**Product**
A 1 kW AC servo motor with position feedback, for feed axes and indexing tables.

**Who and why**
An automation brand sells it online to small machine builders. Motors travel singly in cartons, and people lift them by the leads. Torn leads cause many returns.

**Performance**
- 3.18 N m continuous at 3,000 rpm; 9.55 N m peak; 4,500 rpm maximum
- 200 V class drive: 6.5 A continuous, 20 A for 3 s
- Load inertia to 30 kg cm², at most 20 times the rotor's
- Position steps of 0.001° or finer; 5 V, RS-485
- Shaft load 392 N radial at mid-extension, with 168 N axial either way; 20,000 h bearing life at 3,000 rpm
- Horizontal axes only; no holding brake

**Must fit**
- 80 mm square flange, 70 h7 pilot 3 mm high, four 6 mm holes on a 90 mm circle, screw heads behind the flange
- Shaft 19 h6, 35 mm long, 6 × 6 × 22 key, M5 end thread
- Existing cable sets: four-way power plug at 6.35 mm pitch, six-way signal plug at 4.14 mm

**Size and mass**
- At most 160 mm behind the mounting face, leads excluded
- At most 105 mm high, leads excluded
- At most 3.5 kg

**Environment**
- Air to 40 °C, on an aluminium plate of 300 × 300 × 12 mm
- Transport from -20 °C
- IP65, plugs excepted; gearbox oil may reach the shaft

**Handling and service**
- A 100 N pull on either lead must not load an electrical joint
- The power lead can be changed on site without soldering

**Business**
- 20,000 a year
- Factory cost €120, selling price about €290
- The maker has presses, machining, moulding, winding and electronics assembly. Suppliers cover castings, forgings, extrusions, sheet metal, gears, springs, magnets, rubber and coatings.

**Design reasoning**

**1. What sizes the motor**

Torque must come from inside an 80 mm square. With a 46 mm stator bore and a 63 mm stack, rated torque plus 0.1 N m of drag asks for 3.28 / (π/2 × 0.046² × 0.063) = 16 kPa of shear in the air gap, and peak torque 46 kPa. That calls for rare-earth magnets on the rotor's surface.

The worst mechanical case is 392 N at mid-extension with 168 N of thrust. Transport at -20 °C matters to any tight fit between aluminium and steel.

**2. Twelve slots and ten poles**

A four-pole distributed winding would span a quarter turn, about 46 mm at the mean slot diameter. A coil round one tooth spans 15 mm, which keeps the winding heads inside 8.5 mm insulators. I choose twelve single-tooth coils.

- Each has 60 turns of 0.6 mm wire, about 9.4 m or 0.57 ohm. Each phase has two series pairs in parallel, so copper loss at 5.5 A is 3 × 5.5² × 0.57 = 52 W cold.
- I estimate 5.5 A for rated and 17.5 A for peak torque, and at most 183 V at 4,500 rpm.
- Ten poles at 4,500 rpm make 375 Hz, so the stator steel is 0.35 mm thick. The rotor core sees a nearly steady field and takes cheaper 0.5 mm sheet.

**3. A wide rotor instead of a flywheel**

The core is 37.6 mm across and carries twenty magnets, 3.5 mm thick at the crown. Core, magnets, rings and shaft add up to 0.84 + 0.66 + 0.19 + 0.22 = 1.9 kg cm². The 30 kg cm² load is 16 times that, so no inertia disc is needed.

- Cogging repeats every 360/60 = 6°. The two magnet rows stand 3° apart, so its fundamental cancels. One lamination serves both rows: its ribs stand 1.5° off the tongue, and the second pack is turned over.
- At 4,500 rpm a magnet pulls outward with 36 N, or 0.11 MPa on its adhesive. Glass tape 0.2 mm thick holds it besides. The running gap is 0.5 mm.
- Peak torque loads the core's tongue with about 16 MPa.

**4. An extruded frame, shrunk onto the stator**

A die-cast frame 108 mm long would lose 2.8 mm a side to 1.5° of draft, more than the 2.5 mm wall beside the stator. An extrusion needs none. Its recessed corners leave 5.6 mm round each mounting screw's axis for the head, and its eight shoulders hold the screws. At the front all eight take M4 screws; at the rear four hold the bracket and four lie over the cover's screws.

The pack is 0.09 mm tight. Aluminium outgrows steel by 75 × 11.5e-6 mm per kelvin, so the grip lasts for 104 K, to about 125 °C; the frame is estimated at 89 °C. If it were lost, a 2 mm dowel in the pack's notch would take about 270 N, or 86 MPa in shear.

The price is stress: 70,000 × 0.09/75 = 84 MPa on average round the frame's bore, and by estimate 174 MPa in the recesses at -20 °C. That is about the least yield of 6063-T6, which would leave no margin for transport. So the frame is 6082-T6, which yields at 250 MPa or more, 1.4 times the estimate. Before release it must still pass at -20 °C with its stator shrunk in. Grip and stress are worked out for 0.09 mm exactly; the tolerances of bore and pack must be set, and the loosest and tightest fits calculated.

6082-T6 is harder to extrude and conducts heat less well, about 170 W/m K against 200. If all 100 W of losses ran 50 mm along the frame's 1,170 mm² of metal, they would warm it by 25 K instead of 21. I add those 4 K to the winding's estimate, and the heat test must be run with this alloy.

**5. Bearings that guard the encoder's gap**

A 6004 sits in the flange and a 6202 in the rear bracket, 100.5 mm apart. The radial load gives 503 N at the front and 111 N at the rear. Inward thrust and the 75 N wave washer put 243 N on the rear bearing, an equivalent load of about 450 N. With ratings of 9.4 and 7.65 kN, lives are about 36,000 and 27,000 h.

The rear bearing locates the shaft. If the front one did, heating by 60 K would shift the encoder's gap by almost 0.08 mm of its 0.2. A steel retainer clamps the outer ring, and a selected shim takes up the play at the circlip. Outward thrust of 168 N overcomes the washer's 75 N and widens the gap by the rear bearing's play, so the encoder's signal must be proved at that gap.

The C45 shaft sees 11.2 N m at the front bearing, or 14 MPa in 20 mm, and 18 MPa with peak torque. Even trebled for notches, that is 54 MPa, against some 250 MPa that C45 endures in reversed bending. The key bears 18 MPa on the driven hub at peak torque.

**6. An encoder without its own bearings**

A resolver read to 14 bits steps by 0.022° and fails. A complete bought encoder would add bearings and a coupling to the bill. So a bought glass disc rides on the motor's shaft: 1,024 lines, each divided by 1,024, make 0.00034°.

The disc is 30 mm across, and the horseshoe carrier's 31 mm mouth slides past it. The light source lies in front of the disc and the photodiode array behind it. The hub is 430 stainless, which grows almost as glass does.

**7. Leads that survive being lifted**

Soldered cores would be cheaper but rule out a change on site. The three phase cores therefore end in a latching plug under the power outlet, and earth has its own screw on the frame.

- The power lead's hexagonal ferrule is shut between ribs in the cap. The earth core has slack, so it goes taut last.
- The encoder lead's 8 mm ferrule cannot pass the cover's 6.7 mm wide slot.

The encoder lead is harder to change, since its ferrule is swaged on behind the cover.

**8. Keeping water and oil out**

A 19 × 31 × 5 lip seal sits flush in the pilot, open side toward the oil. Three O-rings of 1.5 mm cord seal the housing joints. A silicone gasket squeezed from 2.1 to 1.7 mm seals the power outlet, and a rubber grommet the encoder lead. The caps' screws enter blind holes.

**How it is made**

- Frame: 6082-T6, extruded, sawn, bored, tapped, anodised; the earth spot stays bare.
- Flange and rear bracket: A380 die castings with machining stock on the turned faces.
- Laminations: stamped from varnish-coated coil and baked into packs, so no welds bridge the sheets.
- Shaft: turned, milled, hardened under the seal, ground.
- Retainer: stamped DC01, countersunk, zinc-plated. Balance rings: stamped brass with turned bores.
- Hub: turned and milled.
- Insulators and carrier: moulded PPS-GF40, for heat. Cover and caps: moulded PBT-GF30 V0.
- Slot liners: die-cut, creased PPSU film. Gasket and grommet: compression moulded. Labels: die-cut PET.
- Boards: etched FR4. The emitter board has copper on one side only, because the light source's metal can stands on the other.
- Bought: magnets, bearings, seals, disc, photodiode array, connectors, key, shims and fasteners.

**Order of assembly**

1. Bake the stator pack, fit liners and insulators, wind the coils, stake and solder the connection board.
2. Press in the dowel, warm the frame, push the stator in from the front to its shoulder, and pot it.
3. Put rings and packs on the shaft warm. Bond the magnets last, so no press bears on them; then tape, magnetise and balance.
4. Fit the front bearing, then the bracket with its bearing and retainer, shim and circlip.
5. Guide the rotor in from the rear. Fit bracket screws, wave washer, flange, seal and key.
6. Fit gasket and power lead, plug, earth screw and cap.
7. Choose the gap shim, fit the hub, centre the disc by camera and cure its adhesive. Slide in the encoder.
8. Plug in the encoder lead, store the phasing, then close cover, grommet and cap.

To change the power lead, remove two cap screws and the earth screw, and release the latch.

**Check against the brief**

| Target | Verdict |
|---|---|
| 3.18 / 9.55 N m, speeds, drive current and voltage | To be tested; estimates above |
| Load inertia | Met by calculation: 16 times the rotor's |
| 0.001° steps; 5 V, RS-485 | To be tested; 0.00034° by division |
| Shaft loads, 20,000 h | Met by calculation, 27,000 h at the weaker bearing; grease life to be tested |
| No brake, horizontal axes | Met |
| Flange, shaft and plug interfaces | Met: 80 mm square, 70 mm pilot 3 mm high, 6 mm holes on 90 mm; shaft 19 × 35 mm, key 6 × 6 × 22, M5; plugs at 6.35 and 4.14 mm pitch |
| 160 mm length | Met, 142 mm |
| 105 mm height | Met, 93.5 mm |
| 3.5 kg | Met by estimate, about 3.0 kg |
| 40 °C air on the stated plate | To be tested; winding estimated at 114 °C |
| Transport at -20 °C | To be tested; the frame's recesses reach an estimated 174 MPa, and the alloy yields at 250 MPa or more |
| IP65, oil at the shaft | To be tested |
| 100 N on either lead | To be tested |
| Power lead changed without solder | Met |
| €120 | Not costed; parts, labour and tooling at 20,000 a year must be added up before release; served by the extruded frame, die-cast ends, one rotor lamination for both rows and the encoder without bearings |

There is no temperature sensor in the winding. The drive's overload model has to guard it, and must be matched to the heating measured in the heat test. A smaller mounting plate leaves less margin.

design.py (build123d, millimetres) builds the pieces and their assembly, and ends with product, the parts list, where each made piece names the folder of its shop programs. Its other words: bodies: what moves as one, the first standing still; joins: how the copies of a body hold; joints: a tree, each at 0 in the pose drawn; flexible: thin and springy; cables: drawn only; order: each copy with the way it comes from, and how far; show: about six seconds of the product at work; stands: false if it is held, hung or bolted down; mounted: what a wall, door or bench holds; in_place: wound, tied or threaded where it sits; carries: the load of its use; yearly: how many are made in a year; spec: the ratings, loads, sizes and flows of such a product; drives: what moves each axis. Part 1 of 3:

FILE: design.py
"""AC servo motor: 80 mm flange, 1 kW, 3.18 N m at 3000 rpm, twelve slots, ten poles, optical encoder.

Pieces round the shaft have their z along it, toward the rear, and their y up.
A size that ends in _AT is a distance behind the mounting face.
"""
import math

from build123d import *


# Body outline
SQUARE = 80
HALF = SQUARE / 2
SHOULDER = 25.5  # from the middle to the side of a corner recess
SHOULDER_R = 4
RECESS_R = 8
TIE_ACROSS, TIE_OUT = 21.5, 35.5  # screw places, one in each shoulder
TIES_LEFT = [(-TIE_ACROSS, TIE_OUT), (-TIE_OUT, -TIE_ACROSS), (TIE_ACROSS, -TIE_OUT), (TIE_OUT, TIE_ACROSS)]
TIES_RIGHT = [(-x, y) for x, y in TIES_LEFT]
TIES = TIES_LEFT + TIES_RIGHT
DOWEL_XY = (15.5, -37.2)
DOWEL_D, DOWEL_L = 2, 6  # ISO 2338
DOWEL_OUT, DOWEL_HOLE, DOWEL_HOLE_L = 2.5, 2.05, 3

# Casting, moulding and fits
STOCK = 0.5  # machining stock on castings
CAST_DRAFT, CORE_DRAFT, MOULD_DRAFT = 1.5, 3, 1
ROOT_R = 0.6  # inside corners of castings and mouldings
LEAD = 0.5  # lead-in chamfer
SPIGOT_PLAY = 0.03  # H7/f6
SEAT_PLAY = 0.01  # bearing seats, H6
CLEAR = {2.2: 2.5, 2.5: 2.9, 3: 3.4, 4: 4.5}  # clearance drills
PITCH = {2.5: 0.45, 3: 0.5, 4: 0.7, 5: 0.8}
CORD = 1.5  # O-rings
GROOVE_W, GROOVE_DEEP = 2, 1.15
SPIGOT_L = 4.5
GROOVE_FROM = 1  # land between a shoulder and its O-ring groove

# Flange: the standard 80 mm servo face
PILOT_D, PILOT_H = 70, 3
BOLT_CIRCLE, BOLT_HOLE, BOLT_CHAMFER = 90, 6, 0.6
FLANGE_T, EAR_T, CORNER_R = 10, 8, 6
POCKET_W, POCKET_DEEP = 9, 5.2
SEAL_D, SEAL_W, SEAL_FIT = 31, 5, 0.2
SEAL_LIP_D = 27  # the shoulder behind the seal
FLANGE_WEB, FLANGE_RIM_R = 4, 35
FRONT_BOSS_D = 48
RIB_T, FLANGE_RIBS, FLANGE_RIB_AT = 2.5, 8, 8
WAVE_AT, WAVE_H, WAVE_PRESS = 3, 2, 0.3  # the wave washer's working height, and how far it is drawn into the bearing
FRONT_BEARING = (20, 42, 12, 27)  # 6004: bore, outside, width, inner ring's rim
FRONT_BEARING_AT = WAVE_AT + WAVE_H
FRONT_BOSS_AT = FRONT_BEARING_AT + FRONT_BEARING[2] + 1
FLANGE_SCREW = (4, 14)
FLANGE_WASHER = (4.1, 7.6, 0.9)  # DIN 127 B, M4

# Frame
FRAME_L = 108
EXTRUDED_BORE = 73
FRONT_BORE, STATOR_D, REAR_BORE = 76, 75, 74  # for the flange's spigot, the stator and the bracket's spigot
FRONT_BORE_L = 6
FRAME_TAP, REAR_TAP = 11, 9
BRACKET_AT = FLANGE_T + FRAME_L

# Stator
TEETH = 12
STATOR_BORE = 46
SHRINK_FIT = 0.09  # tight up to 125 C; the frame reaches 100 C at most, and a dowel keys the pack besides
STACK_AT, STACK, LAM_T = 28, 63, 0.35
LAMS = round(STACK / LAM_T)  # each pack is stacked to its length, within one sheet
TOOTH_W, SLOT_OPENING = 5.8, 2.2
SLOT_IN, SLOT_OUT, SLOT_R = 24.6, 33.6, 0.75
PEG_CIRCLE_R, PEG_HOLE, PEG_D, PEG_L, PEGS = 34.8, 2, 1.9, 2.5, 3
LINER_T, LINER_GAP = 0.25, 2.6
INSULATOR_D, INSULATOR_T, INSULATOR_WALL, INSULATOR_H = 72, 1, 1.8, 8.5
CHEEK_R, CHEEK_T, CHEEK_H = 23.3, 1.3, 7.5
SADDLE_H, SADDLE_R = 2.7, 1.5
STAKE_R, STAKE_D, STAKE_BOSS, STAKE_HEAD_D, STAKE_HEAD_H = 34.2, 1.5, 3.2, 2.8, 0.6
COIL_IN, COIL_OUT, COIL_GAP = 25, 32.4, 1.8  # 60 turns; the gap passes a 1.5 mm winding needle
WIRE_D, TAIL_R, TAIL_ANGLE = 0.6, 32, 7.5
POTTING_SKIN, POTTING_COVER = 1, 1.5  # resin over the front insulator, and over the connection board's solder joints
BOARD_T = 1.6
RING_BOARD_BORE = 48
RING_BOARD_AT = STACK_AT + STACK + INSULATOR_H
TAIL_HOLE, STAKE_HOLE = 0.9, 1.7
SOCKET_BOARD_AT = RING_BOARD_AT + BOARD_T
STATOR_TURN = 105  # a slot lies at the top, with the stator's socket behind it
STATOR_PIN_X, STATOR_PIN_Y, STATOR_PIN_AT = 9.7, 35.1, 89.3  # the tip of the keying dowel, behind a tooth; insulator and board pass under it
STATOR_NOTCH_W, STATOR_NOTCH_PLAY = 2.05, 0.2
PHASE_PITCH, PHASE_Y, PHASE_PIN_D, PHASE_HOLE = 5, 25.9, 1.1, 1.4
PHASE_PINS = {"U": (-PHASE_PITCH, PHASE_Y), "W": (0, PHASE_Y), "V": (PHASE_PITCH, PHASE_Y)}
STATOR_SOCKET, STATOR_SOCKET_Y, STATOR_SOCKET_WALL = (16.2, 11, 6), 24.5, 0.9  # width, length and height; where it starts
STATOR_PLUG, STATOR_PLUG_Y = (14.3, 11, 4.1), 27
PLUG_LEVER_W, PLUG_LEVER_Y = 5, 48  # the latch's lever stands out of the frame, for two fingers

# Rotor
POLES, ROW_SKEW = 10, 3
TOOTH_PITCH, POLE_PITCH = 360 / TEETH, 360 / POLES
CORE_D, CORE_BORE, CORE_FIT = 37.6, 22, 0.04
ROTOR_LAM_T, PACK_L = 0.5, STACK / 2
PACK_LAMS = round(PACK_L / ROTOR_LAM_T)
CORE_KEY_W, CORE_KEY_H, CORE_KEYWAY_W, CORE_KEYWAY_DEEP = 3.95, 1.1, 4, 1.3  # a tongue in each lamination, and its way in the shaft
ROTOR_RIB_W, ROTOR_RIB_H = 1, 0.7
MAGNET_T, MAGNET_EDGE, MAGNET_ANGLE = 3.5, 2, 32.6
MAGNET_L = 30.8  # shorter than a pack that is one sheet short
ROTOR_D = CORE_D + 2 * MAGNET_T
BALANCE_T = 3
SLEEVE_T, SLEEVE_L = 0.2, 68  # glass tape, wound on under tension: it follows the magnets' true size
GLUE_GAP = 0.04

# Shaft
SHAFT_D, SHAFT_OUT = 19, 35  # h6
KEY_W, KEY_H, KEY_L, KEY_FROM = 6, 6, 22, 0.5  # DIN 6885 B
KEYWAY_W, KEYWAY_DEEP = KEY_W - 0.03, 3.5  # P9
KEY_ANGLE = 12
END_THREAD, END_THREAD_L, END_CHAMFER = 5, 10, 0.6
JOURNAL_AT, JOURNAL_FIT = 3.5, 0.01  # k5
COLLAR_D, NECK_D = 25, 19
REAR_BEARING = (15, 35, 11, 21.4)  # 6202
REAR_BEARING_AT = 106
SHAFT_CLIP_GROOVE, SHAFT_CLIP_T = 14.3, 1  # DIN 471
SHAFT_CLIP_GROOVE_W = 1.1
BEARING_SHIM = (15, 21, 0.5)  # DIN 988, chosen so that the circlip has no end play
SHAFT_CLIP_AT = REAR_BEARING_AT + REAR_BEARING[2] + BEARING_SHIM[2]
STUB_D, STUB_AT, STUB_L = 8, 119.6, 6.5
STUB_TIP_D, STUB_TIP_L, STUB_FLAT = 7, 2, 2.7  # the flat lies in line with both keyways and clocks the encoder's hub
STUB_THREAD, STUB_THREAD_L = 3, 8

# Rear bracket, measured from the frame's end
BRACKET_T = 5
BRACKET_RIM_R = 34.2
WEB_FROM, WEB_TO = -1, 3
SEAT_Z, SEAT_D = 4, 50  # the encoder's seat
BEARING_PROUD = 0.15  # of its boss, so that the retainer clamps the narrowest outer ring
REAR_BOSS_D, REAR_BOSS_L = 42, BRACKET_AT - REAR_BEARING_AT - BEARING_PROUD
BRACKET_HOLE = 24
RETAINER_T, RETAINER_BORE, RETAINER_EAR_R = 2.5, 30, 5
RETAINER_SCREW, RETAINER_SCREW_R, RETAINER_SCREWS = (3, 10), 22.5, 3
RETAINER_SINK, RETAINER_TAP, RETAINER_BOSS_D = 6.72, 8.5, 8  # ISO 10642
EMITTER_POCKET = (9, 30, 20, 2.4)  # from, to, width, depth
SCREW_BOSS_D, SCREW_BOSS_L = 6.5, 9
BRACKET_RIBS, BRACKET_RIB_H = 6, 3
BRACKET_SCREW = (3, 12)
COVER_AT = BRACKET_AT + BRACKET_T

# Encoder
CARRIER_AT = BRACKET_AT + SEAT_Z
CARRIER_D, CARRIER_BORE, CARRIER_H, CARRIER_WALL = 48, 32, 10.5, 1.5
CARRIER_MOUTH, CARRIER_HORNS, DUST_WALL_H = 31, 11, 8
CARRIER_SCREW, CARRIER_SCREW_R = (2.5, 18), 20
CARRIER_SCREWS = [(0, CARRIER_SCREW_R), (0, -CARRIER_SCREW_R)]
CARRIER_BOSS_D, CARRIER_TAP, BOARD_SCREW_HOLE = 6, 7.5, 2.7
CARRIER_PEG_D, CARRIER_PEG_L, CARRIER_PEG_HOLE = 1.9, 1, 2
CARRIER_PEGS = [(14, 14.5), (14, -14.5)]
BOARD_PEG_D, BOARD_PEG_HOLE, BOARD_POST_W = 1.45, 1.5, 2.4  # over the carrier's own pegs: they locate the board and its array
TRACK_R, DISC_LINES = 13, 1024  # a pitch of 0.08, which the board divides by 1024: 20 bits a turn
EMITTER_D, EMITTER_H, EMITTER_RIM = 4.7, 5.6, (5.4, 0.3)  # TO-46 can with its collimating lens
TOWER_D, TOWER_H, TOWER_BORE, TOWER_RECESS = 7.8, 5.2, 4.8, (5.7, 0.5)
LINK_PINS, LINK_PIN_D, LINK_PIN_HOLE = [(20, 2.5), (20, -2.5)], 0.8, 1
LINK_PIN_OUT = 0.7
LINK_PIN_L = 14.5
DISC_D, DISC_BORE, DISC_T = 30, 12, 1
DISC_ROOM = 0.2  # a side, round the hub's pilot: the disc is centred by its track, and the hub can grow
HUB_D, HUB_FLANGE_D, HUB_FLANGE_T, HUB_FLOOR = 12, 17, 1.5, 2
HUB_SCREW, HUB_COUNTERBORE = (3, 8), 6
HUB_PLAY, HUB_END_GAP = 0.02, 0.3
HUB_POCKET_D, HUB_POCKET_R, HUB_FLAT = 7.8, 1.3, STUB_FLAT + 0.03
GAP_SHIM = (8, 14, 0.5)  # DIN 988, under the hub: chosen to set READ_GAP within 0.05
HUB_AT = STUB_AT + GAP_SHIM[2]
SENSOR, RETICLE, RETICLE_SINK = (6, 8, 1.7), (4, 5.5, 0.7), 0.2
READ_GAP = 0.2  # from the disc's lines to the reticle's; a pull on the shaft can only widen it, by the bearing's own play
ENCODER_BOARD_AT = CARRIER_AT + CARRIER_H
RETICLE_AT = ENCODER_BOARD_AT - SENSOR[2] + RETICLE_SINK - RETICLE[2]
DISC_AT = RETICLE_AT - READ_GAP - DISC_T
EMITTER_BOARD, EMITTER_BOARD_T = (10, 23, 16), 1  # from, to, width
LED_PITCH, LED_HOLE = 2.54, 0.9
SOCKET_XY, SOCKET = (-10, 14), (9.5, 4.1, 4.25)  # JST GH, five ways
INNER_PLUG, INNER_PITCH = (7.5, 5.7, 2.6), 1.25
LATCH_W, LATCH_H, LATCH_BARB, LATCH_REACH = 3, 0.5, 0.4, 2

# Encoder cover
COVER_L = 19
COVER_DRAFT, COVER_EDGE_R = 0.6, 0.8
COVER_END, COVER_PLAY = 2.2, 0.1
NOTCH_DEEP, NOTCH_R, NOTCH_FROM = 3.6, 38.5, (15, 31)  # clears the bracket's screws
COVER_SCREW, COVER_FLOOR, COVER_COUNTERBORE = (2.5, 8), 3.5, 5
CORING_XY, CORING_D = (15.6, 36.7), 2.8

# Power outlet: x across, y from its front face, z up from the frame
OUTLET_AT, OUTLET_W, OUTLET_L, OUTLET_H = 86, 36, 32, 13.5
OUTLET_KNEE, OUTLET_TOP_W, OUTLET_TOP_L = 6.5, 29.5, 23
OUTLET_WALL = 2
OUTLET_GAP, GASKET_T = 1.7, 2.1  # the gasket as squeezed, and free
OUTLET_NOTCHES, OUTLET_NOTCH_W, OUTLET_NOTCH_Z = [(13, 12), (-13, 12)], 5.4, 7
OUTLET_SCREW, OUTLET_SCREWS = (2.5, 10), [(14, 12), (-14, 12)]
OUTLET_TAP, OUTLET_RUN_OUT = 3.7, 1.6  # blind, so that no water follows the thread; run-out in pitches
STOP_D = 5
POWER_D, POWER_Z, CORE_WIRE_D = 7, 5.6, 1.8
SADDLE_TOP = 4
GRIP_W, GRIP_L, GRIP_TAPER, GRIP_CHEEK = 12.8, 4, 4, 0.7
GRIP_SIDE_SQUEEZE, GRIP_TOP_SQUEEZE = 0.45, 1
POWER_FERRULE, FERRULE_R = (8.2, 6.4, 3.5), 1.5  # as crimped into the sheath: across flats, bore, length; its corners
ANCHOR_RIB, ANCHOR_PLAY = 1.5, 0.1  # the cap's two ribs that hold the ferrule
ANCHOR_Y = OUTLET_WALL + GRIP_L + 0.4
POWER_FERRULE_Y = ANCHOR_Y + ANCHOR_RIB
ANCHOR_END = POWER_FERRULE_Y + POWER_FERRULE[2] + ANCHOR_PLAY + ANCHOR_RIB
PLUG_SLOT_XY, PLUG_SLOT, PLUG_SLOT_R = (0, 20.1), (17.6, 8.2), 2.5
COLLAR_T, COLLAR_L, COLLAR_LEAD = 1, 2.5, 1.7
STATOR_PIN_XY = (-STATOR_PIN_X, STATOR_PIN_AT - OUTLET_AT)
EARTH_XY, EARTH_TURN, EARTH_SCREW = (11.6, 25.9), 174, (3, 6)  # on a spot left bare of anodising
EARTH_LOOP = [(-0.8, 15.5, 7.9), (-3.9, 19.1, 9.1), (-5.6, 22.6, 8.3), (-4.7, 26.4, 5.4), (-1, 27.5, 2.5)]  # the earth core's slack
EARTH_WASHER = (3.1, 6.2, 0.8)  # DIN 127 B, M3
TERMINAL = (5.7, 0.75, 3.3, 4.2, 4.8)  # ring, sheet, barrel, its start, its length

# Encoder outlet: x across, y from its front face, z up from its seat
HOOD_AT, HOOD_W, HOOD_L, HOOD_H = 124.5, 25, 16, 11
HOOD_KNEE, HOOD_TOP_W, HOOD_TOP_L = 6.5, 21, 11
HOOD_WALL, HOOD_ROOM_W, HOOD_SINK = 1.6, 12.6, 0.5
HOOD_SCREWS, HOOD_NOTCH_W, HOOD_NOTCH_Z = [(9.8, 8), (-9.8, 8)], 4.6, 3.2
HOOD_SCREW, HOOD_PILOT, HOOD_RIB_H = (2.2, 9.5), 1.85, 5.4
SIGNAL_D, SIGNAL_Y, SIGNAL_ANGLE, SIGNAL_WIRE_D = 6.3, 7.5, 60, 1
SIGNAL_SLOT_Y, SIGNAL_SLOT = 8.2, (9, 6.7)  # in the cover's wall: it passes the lead, but not its ferrule
SIGNAL_FERRULE, SIGNAL_FERRULE_FROM = (8, 5.8, 3), 5.2  # as swaged: outside, bore, length; how far down the lead from the seat it starts
GROMMET_BORE, GROMMET_PLAY, GROMMET_PRESS = 5.7, 0.5, 1.2  # stretched over the lead; room round it; squeeze under the cap's roof

# Labels and plugs
LABEL_T, LABEL_R = 0.1, 1
FRAME_LABEL, FRAME_LABEL_PLACE = (32, 15), (63, -1.5)
COVER_LABEL, COVER_LABEL_PLACE = (15, 27), (133, -4.5)
PLUG_PITCH, PLUG_RIM, PLUG_BODY, PLUG_TOWER = 4.14, 0.75, 14, 9.7  # Mini-Universal MATE-N-LOK
POWER_PITCH, POWER_PLUG, POWER_TOWER = 6.35, (15, 26.7, 7.1), 12.4  # Universal MATE-N-LOK, four ways in line
POWER_WAYS = [((i - 1.5) * POWER_PITCH, POWER_PLUG[2] / 2) for i in range(4)]
SIGNAL_WAYS = [((i - 1) * PLUG_PITCH, PLUG_RIM + (j + 0.5) * PLUG_PITCH) for j in (0, 1) for i in range(3)]
POWER_PLUG_XY, SIGNAL_PLUG_XY = (-6, 182), (-26, 206)

BASE = (Align.CENTER, Align.CENTER, Align.MIN)
TOP = (Align.CENTER, Align.CENTER, Align.MAX)
FLIP = Rotation(180, 0, 0)


def slope(angle, height):
    return height * math.tan(math.radians(angle))


def polar(r, angle):
    return r * math.cos(math.radians(angle)), r * math.sin(math.radians(angle))


def on_stator(x, y):
    """A place of the upright motor in the stator's own coordinates."""
    return polar(math.hypot(x, y), math.degrees(math.atan2(y, x)) - STATOR_TURN)


def profile(*points, plane=Plane.XZ):
    """A closed outline; on the default plane its points are (radius, z). A third number rounds that corner."""
    with BuildSketch(plane) as sketch:
        with BuildLine():
            Polyline(*[point[:2] for point in points], close=True)
        make_face()
        for *corner, radius in [point for point in points if len(point) == 3]:
            fillet(sketch.vertices().sort_by_distance(corner)[0], radius)
    return sketch.sketch


def drafted(sketch, height, angle):
    """A level sketch drawn up (or down) by height, narrowing on its way by the draft angle."""
    way = Vector(0, 0, math.copysign(1, height))
    with BuildPart() as prisms:
        for face in sketch.faces():
            prism = Solid.extrude(face, way * abs(height))
            sides = [f for f in prism.faces() if abs(f.normal_at().Z) < 0.5]
            add(prism.draft(sides, Plane(face.center(), z_dir=way), angle))
    return prisms.part


def sharp_edges(part, where):
    """Edges at which two faces meet at an angle; where() tests each edge's middle."""
    sides = {}
    for face in part.faces():
        for edge in face.edges():
            sides.setdefault(edge, []).append(face.normal_at(edge @ 0.5))
    return [edge for edge, normals in sides.items() if where(edge @ 0.5) and normals[0].get_angle(normals[-1]) > 20]


def rib(length, thickness, z, height):
    """A drafted rib along x, with rounded top edges."""
    with BuildPart() as web:
        w, top = thickness / 2, thickness / 2 - slope(CORE_DRAFT, abs(height))
        extrude(profile((-w, z), (w, z), (top, z + height, ROOT_R), (-top, z + height, ROOT_R), plane=Plane.YZ), amount=length / 2, both=True)
    return web.part


def body_outline(z=0):
    """The square with four recessed corners that flange, frame, bracket and cover share."""
    with BuildSketch(Plane.XY.offset(z)) as sketch:
        Rectangle(SQUARE, 2 * SHOULDER)
        Rectangle(2 * SHOULDER, SQUARE)
        fillet([v for v in sketch.vertices() if max(abs(v.X), abs(v.Y)) < HALF - 1], RECESS_R)
        fillet([v for v in sketch.vertices() if abs(abs(v.X) + abs(v.Y) - HALF - SHOULDER) < 0.01], SHOULDER_R)
    return sketch.sketch


def spigot(d, z, way):
    """Outline of a spigot with its O-ring groove and lead-in, from the shoulder at z to the tip."""
    r, floor = (d - SPIGOT_PLAY) / 2, d / 2 - GROOVE_DEEP
    steps = [(r, 0), (r, GROOVE_FROM), (floor, GROOVE_FROM), (floor, GROOVE_FROM + GROOVE_W), (r, GROOVE_FROM + GROOVE_W), (r, SPIGOT_L - LEAD), (r - LEAD, SPIGOT_L)]
    return [(a, z + way * b) for a, b in steps]


def cast_spigot(d, root, tip):
    """Outline of a spigot as cast, with its machining stock, draft and a flared root."""
    r, way = d / 2 + STOCK, math.copysign(1, tip - root)
    return profile((0, root), (r + 0.45, root), (r, root + 0.45 * way), (r - 0.15, tip), (0, tip))


def tapped(d, depth, through=False, run_out=3, sink=0.3):
    """Room of a tapped hole that enters at z = 0 and runs to -z, with its drill's run-out and point."""
    r, core, end = d / 2, (d - PITCH[d]) / 2, depth + run_out * PITCH[d]
    mouth = [(0, 0), (r + sink, 0), (r, -sink), (r, -depth)]
    with BuildPart() as room:
        revolve(profile(*mouth, *([(0, -depth)] if through else [(core, -depth), (core, -end), (0, -end - slope(20, core))])), Axis.Z)
    return room.part


def reamed(d, depth):
    """Room of a blind dowel hole that enters at z = 0 and runs to -z."""
    r, core = d / 2, (DOWEL_D - 0.2) / 2
    with BuildPart() as room:
        revolve(profile((0, 0), (r + 0.2, 0), (r, -0.2), (r, -depth), (core, -depth), (core, -depth - 0.6), (0, -depth - 0.6 - slope(20, core))), Axis.Z)
    return room.part


def facing_front(z, places):
    """Places for holes that enter a face which looks to the front."""
    return Locations(*[Location((x, y, z), (180, 0, 0)) for x, y in places])


def facing_rear(z, places):
    return Locations(*[(x, y, z) for x, y in places])


# ---------------------------------------------------------------- housing

def flange_pockets():
    """The eight open pockets for the screw heads."""
    reach = 2 * (HALF + 2 - TIE_OUT)
    with BuildPart() as pockets:
        with BuildSketch(Plane.XY.offset(-STOCK)) as plan:
            for x, y in TIES:
                out = (math.copysign(1, x), 0) if abs(x) > abs(y) else (0, math.copysign(1, y))
                with Locations((x + out[0] * reach / 2, y + out[1] * reach / 2)):
                    SlotCenterToCenter(reach, POCKET_W + 2 * slope(CORE_DRAFT, STOCK), rotation=90 * abs(out[1]))
        add(drafted(plan.sketch, POCKET_DEEP + STOCK, CORE_DRAFT))
        fillet(pockets.edges().group_by(Axis.Z)[-1], 0.5)
    return pockets.part


def flange_seal_core():
    r = SEAL_D / 2 - STOCK
    with BuildPart() as core:
        revolve(profile((0, -PILOT_H), (r, -PILOT_H), (r - slope(CORE_DRAFT, SEAL_W), SEAL_W - PILOT_H - STOCK), (0, SEAL_W - PILOT_H - STOCK)), Axis.Z)
    return core.part


def flange_hollow():
    """The ribbed room between the bearing boss and the rim."""
    web, boss = FLANGE_WEB - PILOT_H, FRONT_BOSS_D / 2
    with BuildPart() as room:
        revolve(profile((boss, FRONT_BOSS_AT), (boss + 0.6, web, 1.5), (FLANGE_RIM_R - 0.3, web, 5), (FLANGE_RIM_R + 0.5, FRONT_BOSS_AT)), Axis.Z)
        with PolarLocations((boss + FLANGE_RIM_R) / 2, FLANGE_RIBS):
            add(rib(FLANGE_RIM_R - boss + 2, RIB_T + 0.6, 0, FLANGE_RIB_AT), mode=Mode.SUBTRACT)
        fillet(sharp_edges(room.part, lambda point: point.Z < FRONT_BOSS_AT - 1), ROOT_R)
    return room.part


def flange_casting():
    tip = FLANGE_T + SPIGOT_L + STOCK
    boss, seat, lip = FRONT_BOSS_D / 2, FRONT_BEARING[1] / 2 - STOCK / 2, SEAL_LIP_D / 2 - STOCK
    with BuildPart() as casting:
        with BuildSketch(Plane.XY.offset(-STOCK)) as plan:
            RectangleRounded(SQUARE, SQUARE, CORNER_R)
        add(drafted(plan.sketch, EAR_T + STOCK, CAST_DRAFT))
        add(drafted(body_outline(-STOCK), FLANGE_T + 2 * STOCK, CAST_DRAFT))
        revolve(cast_spigot(PILOT_D, -STOCK, -PILOT_H), Axis.Z)
        revolve(cast_spigot(FRONT_BORE, FLANGE_T + STOCK, tip), Axis.Z)
        revolve(profile((0, FLANGE_T), (boss + 2, FLANGE_T), (boss + 2, FRONT_BOSS_AT), (0, FRONT_BOSS_AT)), Axis.Z)
        add(flange_hollow(), mode=Mode.SUBTRACT)
        floor = WAVE_AT + STOCK
        revolve(profile((0, 0), (lip - 0.2, 0), (lip, floor), (seat - 1.4, floor), (seat - 0.6, floor + 0.8), (seat, FRONT_BOSS_AT), (0, FRONT_BOSS_AT)), Axis.Z, mode=Mode.SUBTRACT)
        add(flange_seal_core(), mode=Mode.SUBTRACT)
        add(flange_pockets(), mode=Mode.SUBTRACT)
        with Locations((0, 0, -STOCK)), PolarLocations(BOLT_CIRCLE / 2, 4, 45):
            Cone(BOLT_HOLE / 2 - 0.75, BOLT_HOLE / 2 - 0.25, EAR_T + STOCK, align=BASE, mode=Mode.SUBTRACT)
    return casting.part


def make_flange():
    pilot, seal, seat = PILOT_D / 2, SEAL_D / 2, (FRONT_BEARING[1] + SEAT_PLAY) / 2
    tip, seal_floor = FLANGE_T + SPIGOT_L, SEAL_W - PILOT_H
    with BuildPart() as flange:
        add(flange_casting())
        # mounting face and pilot, h7
        revolve(profile((pilot - 0.3, -PILOT_H), (pilot, 0.3 - PILOT_H), (pilot, 0), (SQUARE, 0), (SQUARE, -PILOT_H)), Axis.Z, mode=Mode.SUBTRACT)
        # spigot for the frame
        revolve(profile((SQUARE, FLANGE_T), *spigot(FRONT_BORE, FLANGE_T, 1), (FLANGE_RIM_R - 1, tip), (FLANGE_RIM_R - 1, tip + 1), (SQUARE, tip + 1)), Axis.Z, mode=Mode.SUBTRACT)
        # seats for the shaft seal and the 6004 bearing
        revolve(profile((0, -PILOT_H), (seal + 0.3, -PILOT_H), (seal, 0.3 - PILOT_H), (seal, seal_floor), (SEAL_LIP_D / 2, seal_floor), (SEAL_LIP_D / 2, WAVE_AT), (seat, WAVE_AT),
                        (seat, FRONT_BOSS_AT - LEAD), (seat + LEAD, FRONT_BOSS_AT), (0, FRONT_BOSS_AT)), Axis.Z, mode=Mode.SUBTRACT)
        with PolarLocations(BOLT_CIRCLE / 2, 4, 45):
            Cylinder(BOLT_HOLE / 2, FLANGE_T, align=BASE, mode=Mode.SUBTRACT)
            Cone(BOLT_HOLE / 2 + BOLT_CHAMFER, BOLT_HOLE / 2, BOLT_CHAMFER, align=BASE, mode=Mode.SUBTRACT)
        with Locations(*TIES):
            Cylinder(CLEAR[FLANGE_SCREW[0]] / 2, FLANGE_T, align=BASE, mode=Mode.SUBTRACT)
        with facing_rear(FLANGE_T, [DOWEL_XY]):
            add(reamed(DOWEL_HOLE, DOWEL_HOLE_L), mode=Mode.SUBTRACT)
    return flange.part


def on_frame_top(x, y):
    """A place of the power outlet, on top of the frame, in the frame's coordinates."""
    return Location((-x, HALF, OUTLET_AT - FLANGE_T + y), (-90, 0, 0))


def frame_bore():
    """Radius and depth, from the front face to the shoulder at which the stator's seat ends"""
    front, seat, step = FRONT_BORE / 2, STATOR_D / 2, STACK_AT + STACK - FLANGE_T
    return [(front + 0.3, 0), (front, 0.8), (front, FRONT_BORE_L), (seat, FRONT_BORE_L + 1.5), (seat, step), (REAR_BORE / 2, step)]


def make_frame():
    rear = REAR_BORE / 2
    with BuildPart() as frame:
        extrude(body_outline(), amount=FRAME_L)
        revolve(profile((0, 0), *frame_bore(), (rear, FRAME_L - 0.8), (rear + 0.3, FRAME_L), (0, FRAME_L)), Axis.Z, mode=Mode.SUBTRACT)
        with facing_front(0, TIES):
            add(tapped(FLANGE_SCREW[0], FRAME_TAP), mode=Mode.SUBTRACT)
        with facing_rear(FRAME_L, TIES_LEFT):
            add(tapped(BRACKET_SCREW[0], REAR_TAP), mode=Mode.SUBTRACT)
        with facing_front(0, [DOWEL_XY]):
            add(reamed(DOWEL_D, DOWEL_L - DOWEL_OUT), mode=Mode.SUBTRACT)
        with facing_rear(FRAME_L, [DOWEL_XY]):
            add(reamed(DOWEL_D, DOWEL_L - DOWEL_OUT), mode=Mode.SUBTRACT)
        # under the power outlet: the plug's way, the stator's dowel, the cap's screws and the earth screw
        with BuildSketch(Plane(on_frame_top(*PLUG_SLOT_XY))):
            RectangleRounded(*PLUG_SLOT, PLUG_SLOT_R)
        extrude(amount=-8, mode=Mode.SUBTRACT)
        with Locations(on_frame_top(*STATOR_PIN_XY)):
            add(reamed(DOWEL_D, DOWEL_L), mode=Mode.SUBTRACT)
        with Locations(*[on_frame_top(*p) for p in OUTLET_SCREWS]):
            add(tapped(OUTLET_SCREW[0], OUTLET_TAP, run_out=OUTLET_RUN_OUT), mode=Mode.SUBTRACT)
        with Locations(on_frame_top(*EARTH_XY)):
            add(tapped(EARTH_SCREW[0], 8, through=True), mode=Mode.SUBTRACT)
    return frame.part


def bracket_hollow():
    """The room on the motor's side, round the bearing boss, its ribs and the bosses for the retainer's and the encoder's screws."""
    boss, end = REAR_BOSS_D / 2, -REAR_BOSS_L - STOCK
    with BuildPart() as room:
        revolve(profile((boss, end), (boss + 0.5, WEB_FROM, 1.2), (BRACKET_RIM_R, WEB_FROM, 1.2), (BRACKET_RIM_R + 0.9, end)), Axis.Z)
        with PolarLocations((boss + BRACKET_RIM_R) / 2, BRACKET_RIBS):
            add(rib(BRACKET_RIM_R - boss + 2, RIB_T, WEB_FROM, -BRACKET_RIB_H), mode=Mode.SUBTRACT)
        with Locations(*CARRIER_SCREWS):
            add(screw_boss(), mode=Mode.SUBTRACT)
        with PolarLocations(RETAINER_SCREW_R, RETAINER_SCREWS):
            Cone(RETAINER_BOSS_D / 2 - 0.4, RETAINER_BOSS_D / 2, -end, align=TOP, mode=Mode.SUBTRACT)
        fillet(sharp_edges(room.part, lambda point: point.Z > 1 + end), ROOT_R)
    return room.part


def screw_boss():
    r = SCREW_BOSS_D / 2
    with BuildPart() as boss:
        revolve(profile((0, 0), (r, 0), (r - 0.4, -SCREW_BOSS_L, ROOT_R), (0, -SCREW_BOSS_L)), Axis.Z)
    return boss.part


def bracket_casting():
    front, parting, rear = -SPIGOT_L - STOCK, BRACKET_T + STOCK, BRACKET_T + SPIGOT_L + STOCK
    boss, seat, end = REAR_BOSS_D / 2, REAR_BEARING[1] / 2 - STOCK / 2, -REAR_BOSS_L - STOCK
    floor = REAR_BEARING_AT + REAR_BEARING[2] - BRACKET_AT - STOCK
    with BuildPart() as casting:
        add(drafted(body_outline(parting), -BRACKET_T - 2 * STOCK, CAST_DRAFT))
        revolve(cast_spigot(REAR_BORE, -STOCK, front), Axis.Z)
        revolve(cast_spigot(REAR_BORE, parting, rear), Axis.Z)
        revolve(profile((0, 0), (boss + 8, 0), (boss + 8, end), (0, end)), Axis.Z)
        add(bracket_hollow(), mode=Mode.SUBTRACT)
        revolve(profile((0, end), (seat, end), (seat - 0.6, floor - 0.8), (seat - 1.4, floor), (0, floor)), Axis.Z, mode=Mode.SUBTRACT)
        add(bracket_encoder_room(), mode=Mode.SUBTRACT)
    return casting.part


def bracket_encoder_room():
    """What the rear half of the die forms: the room round the encoder's seat, the shaft's hole and the emitter's pocket."""
    rear, hole, seat = BRACKET_T + SPIGOT_L + STOCK, BRACKET_HOLE / 2 - STOCK, SEAT_Z + STOCK
    floor = REAR_BEARING_AT + REAR_BEARING[2] - BRACKET_AT - STOCK
    start, end, width, depth = EMITTER_POCKET
    with BuildPart() as room:
        with BuildSketch(Plane.XY.offset(seat + 0.5)) as plan:
            with Locations(((start + end) / 2 - 2, 0)):
                RectangleRounded(end - start + 4, width, 3)
        add(drafted(plan.sketch, -depth - STOCK - 0.5, 2 * CORE_DRAFT))
        fillet(room.edges().group_by(Axis.Z)[0], ROOT_R)
        revolve(profile((0, floor), (hole - 0.3, floor), (hole, seat), (SEAT_D / 2, seat), (SEAT_D / 2 + seat - WEB_TO, WEB_TO, 1.2), (BRACKET_RIM_R - 0.1, WEB_TO, 1.2),
                        (BRACKET_RIM_R + 0.3, rear), (0, rear)), Axis.Z)
    return room.part


def make_rear_bracket():
    seat, hole, end = (REAR_BEARING[1] + SEAT_PLAY) / 2, BRACKET_HOLE / 2, -REAR_BOSS_L
    floor, inside, tip = REAR_BEARING_AT + REAR_BEARING[2] - BRACKET_AT, BRACKET_RIM_R - 1, BRACKET_T + SPIGOT_L
    with BuildPart() as bracket:
        add(bracket_casting())
        # spigot for the frame, register for the cover, seat for the encoder
        revolve(profile((SQUARE, 0), *spigot(REAR_BORE, 0, -1), (inside, -SPIGOT_L), (inside, -SPIGOT_L - 1), (SQUARE, -SPIGOT_L - 1)), Axis.Z, mode=Mode.SUBTRACT)
        revolve(profile((SQUARE, BRACKET_T), *spigot(REAR_BORE, BRACKET_T, 1), (inside, tip), (inside, SEAT_Z), (0, SEAT_Z), (0, tip + 1), (SQUARE, tip + 1)), Axis.Z, mode=Mode.SUBTRACT)
        # the boss's end and the seat for the 6202 bearing
        revolve(profile((0, end - 1), (inside, end - 1), (inside, end), (seat + LEAD, end), (seat, end + LEAD), (seat, floor), (hole, floor), (hole, SEAT_Z), (0, SEAT_Z)), Axis.Z, mode=Mode.SUBTRACT)
        with facing_front(end, retainer_screws()):
            add(tapped(RETAINER_SCREW[0], RETAINER_TAP), mode=Mode.SUBTRACT)
        with Locations(*TIES_LEFT):
            Cylinder(CLEAR[BRACKET_SCREW[0]] / 2, BRACKET_T, align=BASE, mode=Mode.SUBTRACT)
        with facing_rear(BRACKET_T, TIES_RIGHT):
            add(tapped(COVER_SCREW[0], BRACKET_T, through=True), mode=Mode.SUBTRACT)
        with facing_rear(SEAT_Z, CARRIER_SCREWS):
            add(tapped(CARRIER_SCREW[0], CARRIER_TAP), mode=Mode.SUBTRACT)
        with facing_rear(SEAT_Z, CARRIER_PEGS):
            add(reamed(CARRIER_PEG_HOLE, CARRIER_PEG_L + 0.5), mode=Mode.SUBTRACT)
        with facing_front(0, [DOWEL_XY]):
            add(reamed(DOWEL_HOLE, DOWEL_HOLE_L), mode=Mode.SUBTRACT)
    return bracket.part


def retainer_screws():
    return [polar(RETAINER_SCREW_R, k * 360 / RETAINER_SCREWS) for k in range(RETAINER_SCREWS)]


def retainer_outline():
    """Corners and their radii: a square-cornered ear at each screw, and a round flank between."""
    r, step = REAR_BOSS_D / 2, 360 / RETAINER_SCREWS
    ear, flank = r * math.sqrt(2), r / math.cos(math.radians(step / 2 - 45))
    return [corner for k in range(RETAINER_SCREWS) for corner in ((*polar(ear, k * step), RETAINER_EAR_R), (*polar(flank, (k + 0.5) * step), r))]


def make_bearing_retainer():
    with BuildPart() as retainer:
        extrude(profile(*retainer_outline(), plane=Plane.XY), amount=RETAINER_T)
        Hole(RETAINER_BORE / 2)
        with facing_rear(RETAINER_T, retainer_screws()):
            CounterSinkHole(CLEAR[RETAINER_SCREW[0]] / 2, RETAINER_SINK / 2, counter_sink_angle=90)
    return retainer.part


def on_cover_top(x, y):
    """A place of the encoder outlet, on its seat, in the cover's coordinates."""
    return Location((-x, HALF - HOOD_SINK, HOOD_AT - COVER_AT + y), (-90, 0, 0))


def cover_room():
    """All that is hollow toward the motor: the encoder's room, the notches over the bracket's screws and the coring of the shoulders."""
    r, deep = REAR_BORE / 2 + COVER_PLAY, COVER_L - COVER_END
    end = r - slope(COVER_DRAFT, deep)
    with BuildPart() as room:
        revolve(profile((0, 0), (r + 0.3, 0), (r, 0.8), (end, deep, 1.2), (0, deep)), Axis.Z)
        with BuildSketch(Plane.XY.offset(deep)) as plan:  # ribs for the outlet's screws
            with Locations(*[(x, r) for x, y in HOOD_SCREWS]):
                RectangleRounded(2 * HOOD_SCREW[0], 2 * HOOD_RIB_H, 1.5)
        add(drafted(plan.sketch, SPIGOT_L + 1.5 - deep, COVER_DRAFT), mode=Mode.SUBTRACT)
        with BuildSketch() as plan:
            with PolarLocations(0, 4), Locations((-NOTCH_FROM[0], NOTCH_FROM[1])):
                Rectangle(14, 12, align=(Align.MAX, Align.MIN))
            Circle(NOTCH_R, mode=Mode.SUBTRACT)
        add(drafted(plan.sketch, NOTCH_DEEP, MOULD_DRAFT))
        with Locations(*TIES_LEFT):
            Cone(COVER_COUNTERBORE / 2, COVER_COUNTERBORE / 2 - slope(COVER_DRAFT, deep), deep, align=BASE)
        x, y = CORING_XY
        with PolarLocations(0, 4), Locations((x, y), (-x, y)):
            Cone(CORING_D / 2, CORING_D / 2 - slope(COVER_DRAFT, deep), deep, align=BASE)
    return room.part


def cover_outlet_seat(reach=1):
    """The sunk seat of the encoder outlet, with the lead's slot and two blind pilot holes."""
    with BuildPart() as seat:
        with Locations(on_cover_top(0, HOOD_L / 2)):
            Box(HOOD_W + 0.3, HOOD_L + 0.3, reach, align=BASE)
        with BuildSketch(Plane(on_cover_top(0, SIGNAL_SLOT_Y))):
            SlotOverall(*SIGNAL_SLOT, rotation=90)
        extrude(amount=-4, taper=MOULD_DRAFT)
        with Locations(*[on_cover_top(*p) for p in HOOD_SCREWS]):
            Cylinder(HOOD_PILOT / 2, HOOD_SCREW[1] - HOOD_NOTCH_Z + 0.5, align=TOP)
    return seat.part


def make_encoder_cover():
    r, deep = COVER_COUNTERBORE / 2, COVER_L - COVER_FLOOR
    with BuildPart() as cover:
        add(drafted(body_outline(), COVER_L, COVER_DRAFT))
        fillet(cover.edges().group_by(Axis.Z)[-1], COVER_EDGE_R)
        add(cover_room(), mode=Mode.SUBTRACT)
        add(cover_outlet_seat(), mode=Mode.SUBTRACT)
        with facing_rear(COVER_FLOOR, TIES_RIGHT):
            Cone(r, r + slope(COVER_DRAFT, deep), deep, align=BASE, mode=Mode.SUBTRACT)
            Cone(CLEAR[COVER_SCREW[0]] / 2, CLEAR[COVER_SCREW[0]] / 2 + 0.05, COVER_FLOOR, align=TOP, mode=Mode.SUBTRACT)
    return cover.part


# ---------------------------------------------------------------- stator

def slot_half_width(u, inset=0):
    """Half the width of a slot at u from the axis, inset from the teeth's flanks."""
    a = math.pi / TEETH
    return (u * math.sin(a) - TOOTH_W / 2 - inset) / math.cos(a)


def slot_corners(inset=0):
    near, far = SLOT_IN + inset, SLOT_OUT - inset
    return [(near, -slot_half_width(near, inset)), (far, -slot_half_width(far, inset)), (far, slot_half_width(far, inset)), (near, slot_half_width(near, inset))]


def slot_outline(inset=0):
    """A closed slot on the x axis."""
    with BuildSketch() as sketch:
        Polygon(*slot_corners(inset), align=None)
        fillet(sketch.vertices(), SLOT_R - inset)
    return sketch.sketch


def stator_outline(outside, bore):
    with BuildSketch() as sketch:
        Circle(outside / 2)
        Circle(bore / 2, mode=Mode.SUBTRACT)
        with PolarLocations(0, TEETH, 180 / TEETH):
            add(slot_outline(), mode=Mode.SUBTRACT)
        with PolarLocations(SLOT_IN, TEETH, 180 / TEETH):
            Rectangle(6, SLOT_OPENING, mode=Mode.SUBTRACT)
    return sketch.sketch


def stator_notch():
    """The notch in the rim that runs onto the frame's dowel."""
    w, floor = STATOR_NOTCH_W / 2, STATOR_PIN_Y - STATOR_NOTCH_PLAY
    return [on_stator(STATOR_PIN_X + x, y) for x, y in ((-w, floor), (w, floor), (w, floor + 2.2), (-w, floor + 2.2))]


def make_stator_lamination():
    with BuildPart() as lamination:
        with BuildSketch():
            add(stator_outline(STATOR_D + SHRINK_FIT, STATOR_BORE))
            with PolarLocations(PEG_CIRCLE_R, PEGS):
                Circle(PEG_HOLE / 2, mode=Mode.SUBTRACT)
            Polygon(*stator_notch(), align=None, mode=Mode.SUBTRACT)
        extrude(amount=LAM_T)
    return lamination.part


def make_slot_liner():
    with BuildPart() as liner:
        with BuildSketch():
            add(slot_outline())
            add(slot_outline(LINER_T), mode=Mode.SUBTRACT)
            with Locations((SLOT_IN, 0)):
                Rectangle(2, LINER_GAP, mode=Mode.SUBTRACT)
        extrude(amount=STACK + 2 * INSULATOR_T)
    return liner.part


def make_front_insulator():
    rim, lean = INSULATOR_D / 2, slope(COVER_DRAFT, INSULATOR_H)
    with BuildPart() as insulator:
        # outer wall, and the cheeks that keep the coils out of the bore
        revolve(profile((rim - INSULATOR_WALL, 0), (rim, 0), (rim - lean, INSULATOR_H), (rim - INSULATOR_WALL + lean, INSULATOR_H)), Axis.Z)
        revolve(profile((CHEEK_R, 0), (CHEEK_R + CHEEK_T, 0), (CHEEK_R + CHEEK_T - lean, CHEEK_H), (CHEEK_R + lean, CHEEK_H)), Axis.Z)
        with BuildSketch(Plane.XY.offset(INSULATOR_H)) as plan:
            with PolarLocations(CHEEK_R + 1, TEETH, 180 / TEETH):
                Rectangle(4, SLOT_OPENING + 0.4)
        add(drafted(plan.sketch, -INSULATOR_H, COVER_DRAFT), mode=Mode.SUBTRACT)
        extrude(stator_outline(INSULATOR_D - INSULATOR_WALL, 2 * CHEEK_R + 0.4), amount=INSULATOR_T)
        with PolarLocations(0, TEETH):
            add(tooth_saddle())
        with PolarLocations(PEG_CIRCLE_R, PEGS):
            Cone(PEG_D / 2 - 0.1, PEG_D / 2, PEG_L, align=TOP)
    return insulator.part


def tooth_saddle():
    """The rounded bed on which the wire turns from one slot into the next."""
    with BuildPart() as saddle:
        with BuildSketch(Plane.YZ.offset(COIL_IN - 0.2)) as bed:
            Rectangle(TOOTH_W - 0.2, SADDLE_H, align=(Align.CENTER, Align.MIN))
            fillet(bed.vertices().group_by(Axis.Y)[-1], SADDLE_R)
        extrude(amount=INSULATOR_D / 2 - 1 - COIL_IN)
        with Locations((CHEEK_R + 0.6, 0, 0)):
            Box(2, TOOTH_W - 2 * SADDLE_R - 0.6, SADDLE_H, align=(Align.MIN, Align.CENTER, Align.MIN))
    return saddle.part


def make_rear_insulator(staked=True):
    head = STAKE_HEAD_H * (1 if staked else (STAKE_HEAD_D / STAKE_D) ** 2)
    with BuildPart() as insulator:
        add(make_front_insulator())
        with PolarLocations(STAKE_R, PEGS, 60):  # posts for the connection board
            Cone(STAKE_BOSS / 2 + 0.1, STAKE_BOSS / 2, INSULATOR_H, align=BASE)
            with Locations((0, 0, INSULATOR_H)):
                Cone(STAKE_D / 2 + 0.02, STAKE_D / 2 - 0.02, BOARD_T + head, align=BASE)
            if staked:
                with Locations((0, 0, INSULATOR_H + BOARD_T)):
                    Cylinder(STAKE_HEAD_D / 2, head, align=BASE)
    return insulator.part


def make_coil():
    """Sixty turns round the tooth on the x axis, with both ends brought up to the connection board; drawn as one bundle"""
    a, inner = math.pi / TEETH, TOOTH_W / 2 + LINER_T
    near, far = [(x * math.sin(a) - COIL_GAP / 2) / math.cos(a) for x in (COIL_IN, COIL_OUT)]
    with BuildPart() as coil:
        with BuildSketch(Plane.YZ.offset(COIL_IN)):
            with Locations((0, STACK / 2)):
                RectangleRounded(2 * near, STACK + 2 * (SADDLE_H + near - inner), SADDLE_R + 0.2 + near - inner)
        with BuildSketch(Plane.YZ.offset(COIL_OUT)):
            with Locations((0, STACK / 2)):
                RectangleRounded(2 * far, STACK + 2 * (SADDLE_H + far - inner), SADDLE_R + 0.2 + far - inner)
        loft(ruled=True)
        with BuildSketch(Plane.YZ.offset(COIL_IN)):
            with Locations((0, STACK / 2)):
                RectangleRounded(2 * inner, STACK + 2 * SADDLE_H, SADDLE_R + 0.2)
        extrude(amount=COIL_OUT - COIL_IN, mode=Mode.SUBTRACT)
        with facing_rear(STACK + SADDLE_H, [polar(TAIL_R, side * TAIL_ANGLE) for side in (-1, 1)]):
            Cylinder(WIRE_D / 2, INSULATOR_H - SADDLE_H + BOARD_T + 1, align=BASE)
    return coil.part


def make_potting():
    """Epoxy round the coils, in the slots and over the connection board, cast in the frame round a mandrel."""
    bore, seat, wall, front, board = STATOR_BORE / 2, STATOR_D / 2, REAR_BORE / 2, -INSULATOR_H - POTTING_SKIN, STACK + INSULATOR_H
    rear = board + BOARD_T + POTTING_COVER
    with BuildPart() as potting:
        revolve(profile((bore, front), (seat, front), (seat, STACK), (wall, STACK), (wall, rear), (bore, rear)), Axis.Z)
        extrude(stator_outline(STATOR_D + 1, STATOR_BORE - 1), amount=STACK, mode=Mode.SUBTRACT)
        with Locations(FLIP):
            add(make_front_insulator(), mode=Mode.SUBTRACT)
        with Locations((0, 0, STACK)):
            add(make_rear_insulator(), mode=Mode.SUBTRACT)
        with Locations((0, 0, -INSULATOR_T)), PolarLocations(0, TEETH, 180 / TEETH):
            add(make_slot_liner(), mode=Mode.SUBTRACT)
        with PolarLocations(0, TEETH):
            add(make_coil(), mode=Mode.SUBTRACT)
        with BuildSketch(Plane.XY.offset(board)):
            Circle(INSULATOR_D / 2)
            Circle(RING_BOARD_BORE / 2, mode=Mode.SUBTRACT)
        extrude(amount=BOARD_T, mode=Mode.SUBTRACT)
        with Locations(Location((0, 0, board + BOARD_T), (0, 0, -STATOR_TURN))):
            add(make_stator_socket(), mode=Mode.SUBTRACT)
    return potting.part


def make_connection_board():
    with BuildPart() as board:
        with BuildSketch():
            Circle(INSULATOR_D / 2)
            Circle(RING_BOARD_BORE / 2, mode=Mode.SUBTRACT)
            with PolarLocations(TAIL_R, 2 * TEETH, TAIL_ANGLE):
                Circle(TAIL_HOLE / 2, mode=Mode.SUBTRACT)
            with PolarLocations(STAKE_R, PEGS, 60):
                Circle(STAKE_HOLE / 2, mode=Mode.SUBTRACT)
            with Locations(*[on_stator(*pin) for pin in PHASE_PINS.values()]):
                Circle(PHASE_HOLE / 2, mode=Mode.SUBTRACT)
        extrude(amount=BOARD_T)
    return board.part

# ---------------------------------------------------------------- rotor

def shaft_profile():
    """Radius and distance behind the mounting face, from the output end to the encoder's stub."""
    out, front, rear = SHAFT_D / 2, (FRONT_BEARING[0] + JOURNAL_FIT) / 2, (REAR_BEARING[0] + JOURNAL_FIT) / 2
    collar, core, neck, stub = COLLAR_D / 2, (CORE_BORE + CORE_FIT) / 2, NECK_D / 2, (STUB_D - HUB_PLAY) / 2
    shoulder, core_from, core_to = FRONT_BEARING_AT + FRONT_BEARING[2], STACK_AT - BALANCE_T, STACK_AT + STACK + BALANCE_T + 1
    clip, end, tip = SHAFT_CLIP_AT + SHAFT_CLIP_T, STUB_AT + STUB_L, STUB_TIP_D / 2
    return [(out - LEAD, -SHAFT_OUT), (out, LEAD - SHAFT_OUT), (out, JOURNAL_AT - 1), (front, JOURNAL_AT), (front, shoulder), (collar - LEAD, shoulder), (collar, shoulder + LEAD),
            (collar, core_from), (core, core_from), (core, core_to - 1), (core - LEAD, core_to), (neck, core_to), (neck, REAR_BEARING_AT), (rear, REAR_BEARING_AT),
            (rear, clip - SHAFT_CLIP_GROOVE_W), (SHAFT_CLIP_GROOVE / 2, clip - SHAFT_CLIP_GROOVE_W), (SHAFT_CLIP_GROOVE / 2, clip), (rear, clip),
            (rear, STUB_AT - 0.3), (rear - 0.3, STUB_AT), (stub, STUB_AT), (stub, end - STUB_TIP_L - LEAD), (tip, end - STUB_TIP_L), (tip, end - 0.3), (tip - 0.3, end)]


def make_shaft():
    with BuildPart() as shaft:
        revolve(profile((0, -SHAFT_OUT), *shaft_profile(), (0, STUB_AT + STUB_L)), Axis.Z)
        with BuildSketch(Plane.XZ.offset(KEYWAY_DEEP - SHAFT_D / 2)):  # DIN 6885 keyway, open at the end
            with Locations((0, -SHAFT_OUT)):
                SlotCenterToCenter(2 * (KEY_FROM + KEY_L), KEYWAY_W, rotation=90)
        extrude(amount=-KEYWAY_DEEP, mode=Mode.SUBTRACT)
        with BuildSketch(Plane.XZ.offset(CORE_KEYWAY_DEEP - CORE_BORE / 2)):  # the rotor packs' keyway, open to the rear
            with Locations((0, (STACK_AT + REAR_BEARING_AT) / 2)):
                SlotCenterToCenter(REAR_BEARING_AT - STACK_AT, CORE_KEYWAY_W, rotation=90)
        extrude(amount=-2 * CORE_KEYWAY_DEEP, mode=Mode.SUBTRACT)
        with Locations((0, STUB_FLAT, STUB_AT + STUB_L)):
            Box(STUB_D, STUB_D, STUB_TIP_L, align=(Align.CENTER, Align.MIN, Align.MAX), mode=Mode.SUBTRACT)
        with facing_front(-SHAFT_OUT, [(0, 0)]):
            add(tapped(END_THREAD, END_THREAD_L, sink=END_CHAMFER), mode=Mode.SUBTRACT)
        with facing_rear(STUB_AT + STUB_L, [(0, 0)]):
            add(tapped(STUB_THREAD, STUB_THREAD_L), mode=Mode.SUBTRACT)
    return shaft.part


def make_rotor_lamination():
    """Its ribs stand half the skew off its tongue, so that a pack which is turned over gives the second row."""
    with BuildPart() as lamination:
        with BuildSketch():
            Circle(CORE_D / 2)
            with PolarLocations(CORE_D / 2, POLES, (POLE_PITCH - ROW_SKEW) / 2):  # ribs that space the magnets
                Rectangle(2 * ROTOR_RIB_H, ROTOR_RIB_W)
            Circle(CORE_BORE / 2, mode=Mode.SUBTRACT)
            with Locations((0, CORE_BORE / 2)):
                Rectangle(CORE_KEY_W, 2 * CORE_KEY_H)
        extrude(amount=ROTOR_LAM_T)
    return lamination.part


def make_magnet():
    seat, half = CORE_D / 2 + GLUE_GAP / 2, MAGNET_ANGLE / 2
    with BuildPart() as magnet:
        with BuildSketch():
            with BuildLine():
                under = ThreePointArc(polar(seat, -half), (seat, 0), polar(seat, half))
                crown = ThreePointArc(polar(seat + MAGNET_EDGE, -half), (ROTOR_D / 2, 0), polar(seat + MAGNET_EDGE, half))
                Line(under @ 0, crown @ 0)
                Line(under @ 1, crown @ 1)
            make_face()
        extrude(amount=MAGNET_L)
    return magnet.part


def make_balance_ring():
    with BuildPart() as ring:
        with BuildSketch():
            Circle(ROTOR_D / 2)
            Circle(CORE_BORE / 2, mode=Mode.SUBTRACT)
        extrude(amount=BALANCE_T)
        chamfer(ring.edges().filter_by(GeomType.CIRCLE).group_by(Axis.Z)[-1], 0.3)
    return ring.part


def make_magnet_sleeve():
    with BuildPart() as sleeve:
        with BuildSketch():
            Circle(ROTOR_D / 2 + SLEEVE_T)
            Circle(ROTOR_D / 2, mode=Mode.SUBTRACT)
        extrude(amount=SLEEVE_L)
    return sleeve.part


# ---------------------------------------------------------------- encoder

def hub_profile():
    """Outside of the hub from its foot, then its inside back again, as turned."""
    r, flange, pilot, bore = HUB_D / 2, HUB_FLANGE_D / 2, DISC_BORE / 2 - DISC_ROOM, STUB_D / 2
    seat, floor = DISC_AT - HUB_AT, STUB_AT + STUB_L + HUB_END_GAP - HUB_AT
    top, step, clear = seat + DISC_T + 0.5, floor - STUB_TIP_L, CLEAR[HUB_SCREW[0]] / 2
    outside = [(r, 0), (r, seat - HUB_FLANGE_T), (flange, seat - HUB_FLANGE_T), (flange, seat), (pilot, seat), (pilot, top - 0.3), (pilot - 0.3, top)]
    inside = [(HUB_COUNTERBORE / 2, top), (HUB_COUNTERBORE / 2, floor + HUB_FLOOR), (clear, floor + HUB_FLOOR), (clear, step), (bore, step), (bore, 0.3), (bore + 0.3, 0)]
    return outside, inside


def make_encoder_hub():
    outside, inside = hub_profile()
    with BuildPart() as hub:
        revolve(profile(*outside, *inside), Axis.Z)
        with BuildSketch(Plane.XY.offset(inside[3][1])) as pocket:  # takes the flat on the shaft's tip
            Circle(HUB_POCKET_D / 2)
            with Locations((0, HUB_FLAT)):
                Rectangle(HUB_D, HUB_D, align=(Align.CENTER, Align.MIN), mode=Mode.SUBTRACT)
            fillet([v for v in pocket.vertices() if v.Y > HUB_FLAT / 2], HUB_POCKET_R)
        extrude(amount=STUB_TIP_L, mode=Mode.SUBTRACT)
    return hub.part


def tower_recess():
    """Room for the rim of the emitter's can."""
    d, deep = TOWER_RECESS
    with BuildPart() as recess:
        with Locations((TRACK_R, 0)):
            Cone(d / 2, d / 2 - 0.05, deep, align=BASE)
    return recess.part


def make_encoder_carrier():
    out, bore, wall, lean = CARRIER_D / 2, CARRIER_BORE / 2, CARRIER_WALL, slope(COVER_DRAFT, CARRIER_H)
    with BuildPart() as carrier:
        revolve(profile((bore, 0), (out, 0), (out - lean, CARRIER_H), (out - wall + lean, CARRIER_H), (out - wall, wall, ROOT_R), (bore, wall)), Axis.Z)
        # the dust wall round the disc
        revolve(profile((bore, 0), (bore + wall + 1, 0), (bore + wall + 1, wall), (bore + wall, wall, ROOT_R), (bore + wall - lean, DUST_WALL_H), (bore + lean, DUST_WALL_H), plane=Plane.YZ), Axis.Z, -180)
        with BuildSketch(Plane.XY.offset(CARRIER_H)) as plan:  # the mouth that passes the disc
            Rectangle(out, CARRIER_MOUTH, align=(Align.MAX, Align.CENTER))
            with Locations((-CARRIER_HORNS, 0)):
                Rectangle(out, 2 * out, align=(Align.MAX, Align.CENTER))
        add(drafted(plan.sketch, -CARRIER_H, COVER_DRAFT), mode=Mode.SUBTRACT)
        with BuildSketch() as plan:
            with Locations(*CARRIER_SCREWS):
                RectangleRounded(CARRIER_BOSS_D, out - bore - 0.9, 0.5)
            with Locations(*[Location((x, y), math.degrees(math.atan2(y, x))) for x, y in CARRIER_PEGS]):
                RectangleRounded(out - bore - 1.6, BOARD_POST_W, 0.5)
        add(drafted(plan.sketch, CARRIER_H, COVER_DRAFT))
        with facing_rear(CARRIER_H, CARRIER_PEGS):
            Cone(BOARD_PEG_D / 2, BOARD_PEG_D / 2 - 0.05, BOARD_T, align=BASE)
        with BuildSketch() as plan:  # the emitter's tower
            with Locations((TRACK_R, 0)):
                Circle(TOWER_D / 2)
                Rectangle(bore - TRACK_R + 0.7, TOWER_D, align=(Align.MIN, Align.CENTER))
        add(drafted(plan.sketch, TOWER_H, COVER_DRAFT))
        with Locations(*CARRIER_SCREWS):
            Cone(CLEAR[CARRIER_SCREW[0]] / 2, CLEAR[CARRIER_SCREW[0]] / 2 + lean, CARRIER_H, align=BASE, mode=Mode.SUBTRACT)
        with Locations((TRACK_R, 0)):
            Cone(TOWER_BORE / 2, TOWER_BORE / 2 + lean, TOWER_H, align=BASE, mode=Mode.SUBTRACT)
        add(tower_recess(), mode=Mode.SUBTRACT)
        with Locations(*LINK_PINS):
            Cylinder(LINK_PIN_HOLE / 2 + 0.1, wall, align=BASE, mode=Mode.SUBTRACT)
        with Locations(*CARRIER_PEGS):
            Cone(CARRIER_PEG_D / 2 - 0.1, CARRIER_PEG_D / 2, CARRIER_PEG_L, align=TOP)
    return carrier.part


def make_encoder_board():
    with BuildPart() as board:
        with BuildSketch():
            Circle(CARRIER_D / 2)
            with Locations(*CARRIER_SCREWS):
                Circle(BOARD_SCREW_HOLE / 2, mode=Mode.SUBTRACT)
            with Locations(*CARRIER_PEGS):
                Circle(BOARD_PEG_HOLE / 2, mode=Mode.SUBTRACT)
            with Locations(*LINK_PINS):
                Circle(LINK_PIN_HOLE / 2, mode=Mode.SUBTRACT)
        extrude(amount=BOARD_T)
    return board.part


def make_emitter_board():
    start, end, width = EMITTER_BOARD
    with BuildPart() as board:
        with BuildSketch():
            with Locations(((start + end) / 2, 0)):
                RectangleRounded(end - start, width, 2)
            with Locations(*LINK_PINS):
                Circle(LINK_PIN_HOLE / 2, mode=Mode.SUBTRACT)
            with Locations((TRACK_R, LED_PITCH / 2), (TRACK_R, -LED_PITCH / 2)):
                Circle(LED_HOLE / 2, mode=Mode.SUBTRACT)
        extrude(amount=EMITTER_BOARD_T)
    return board.part
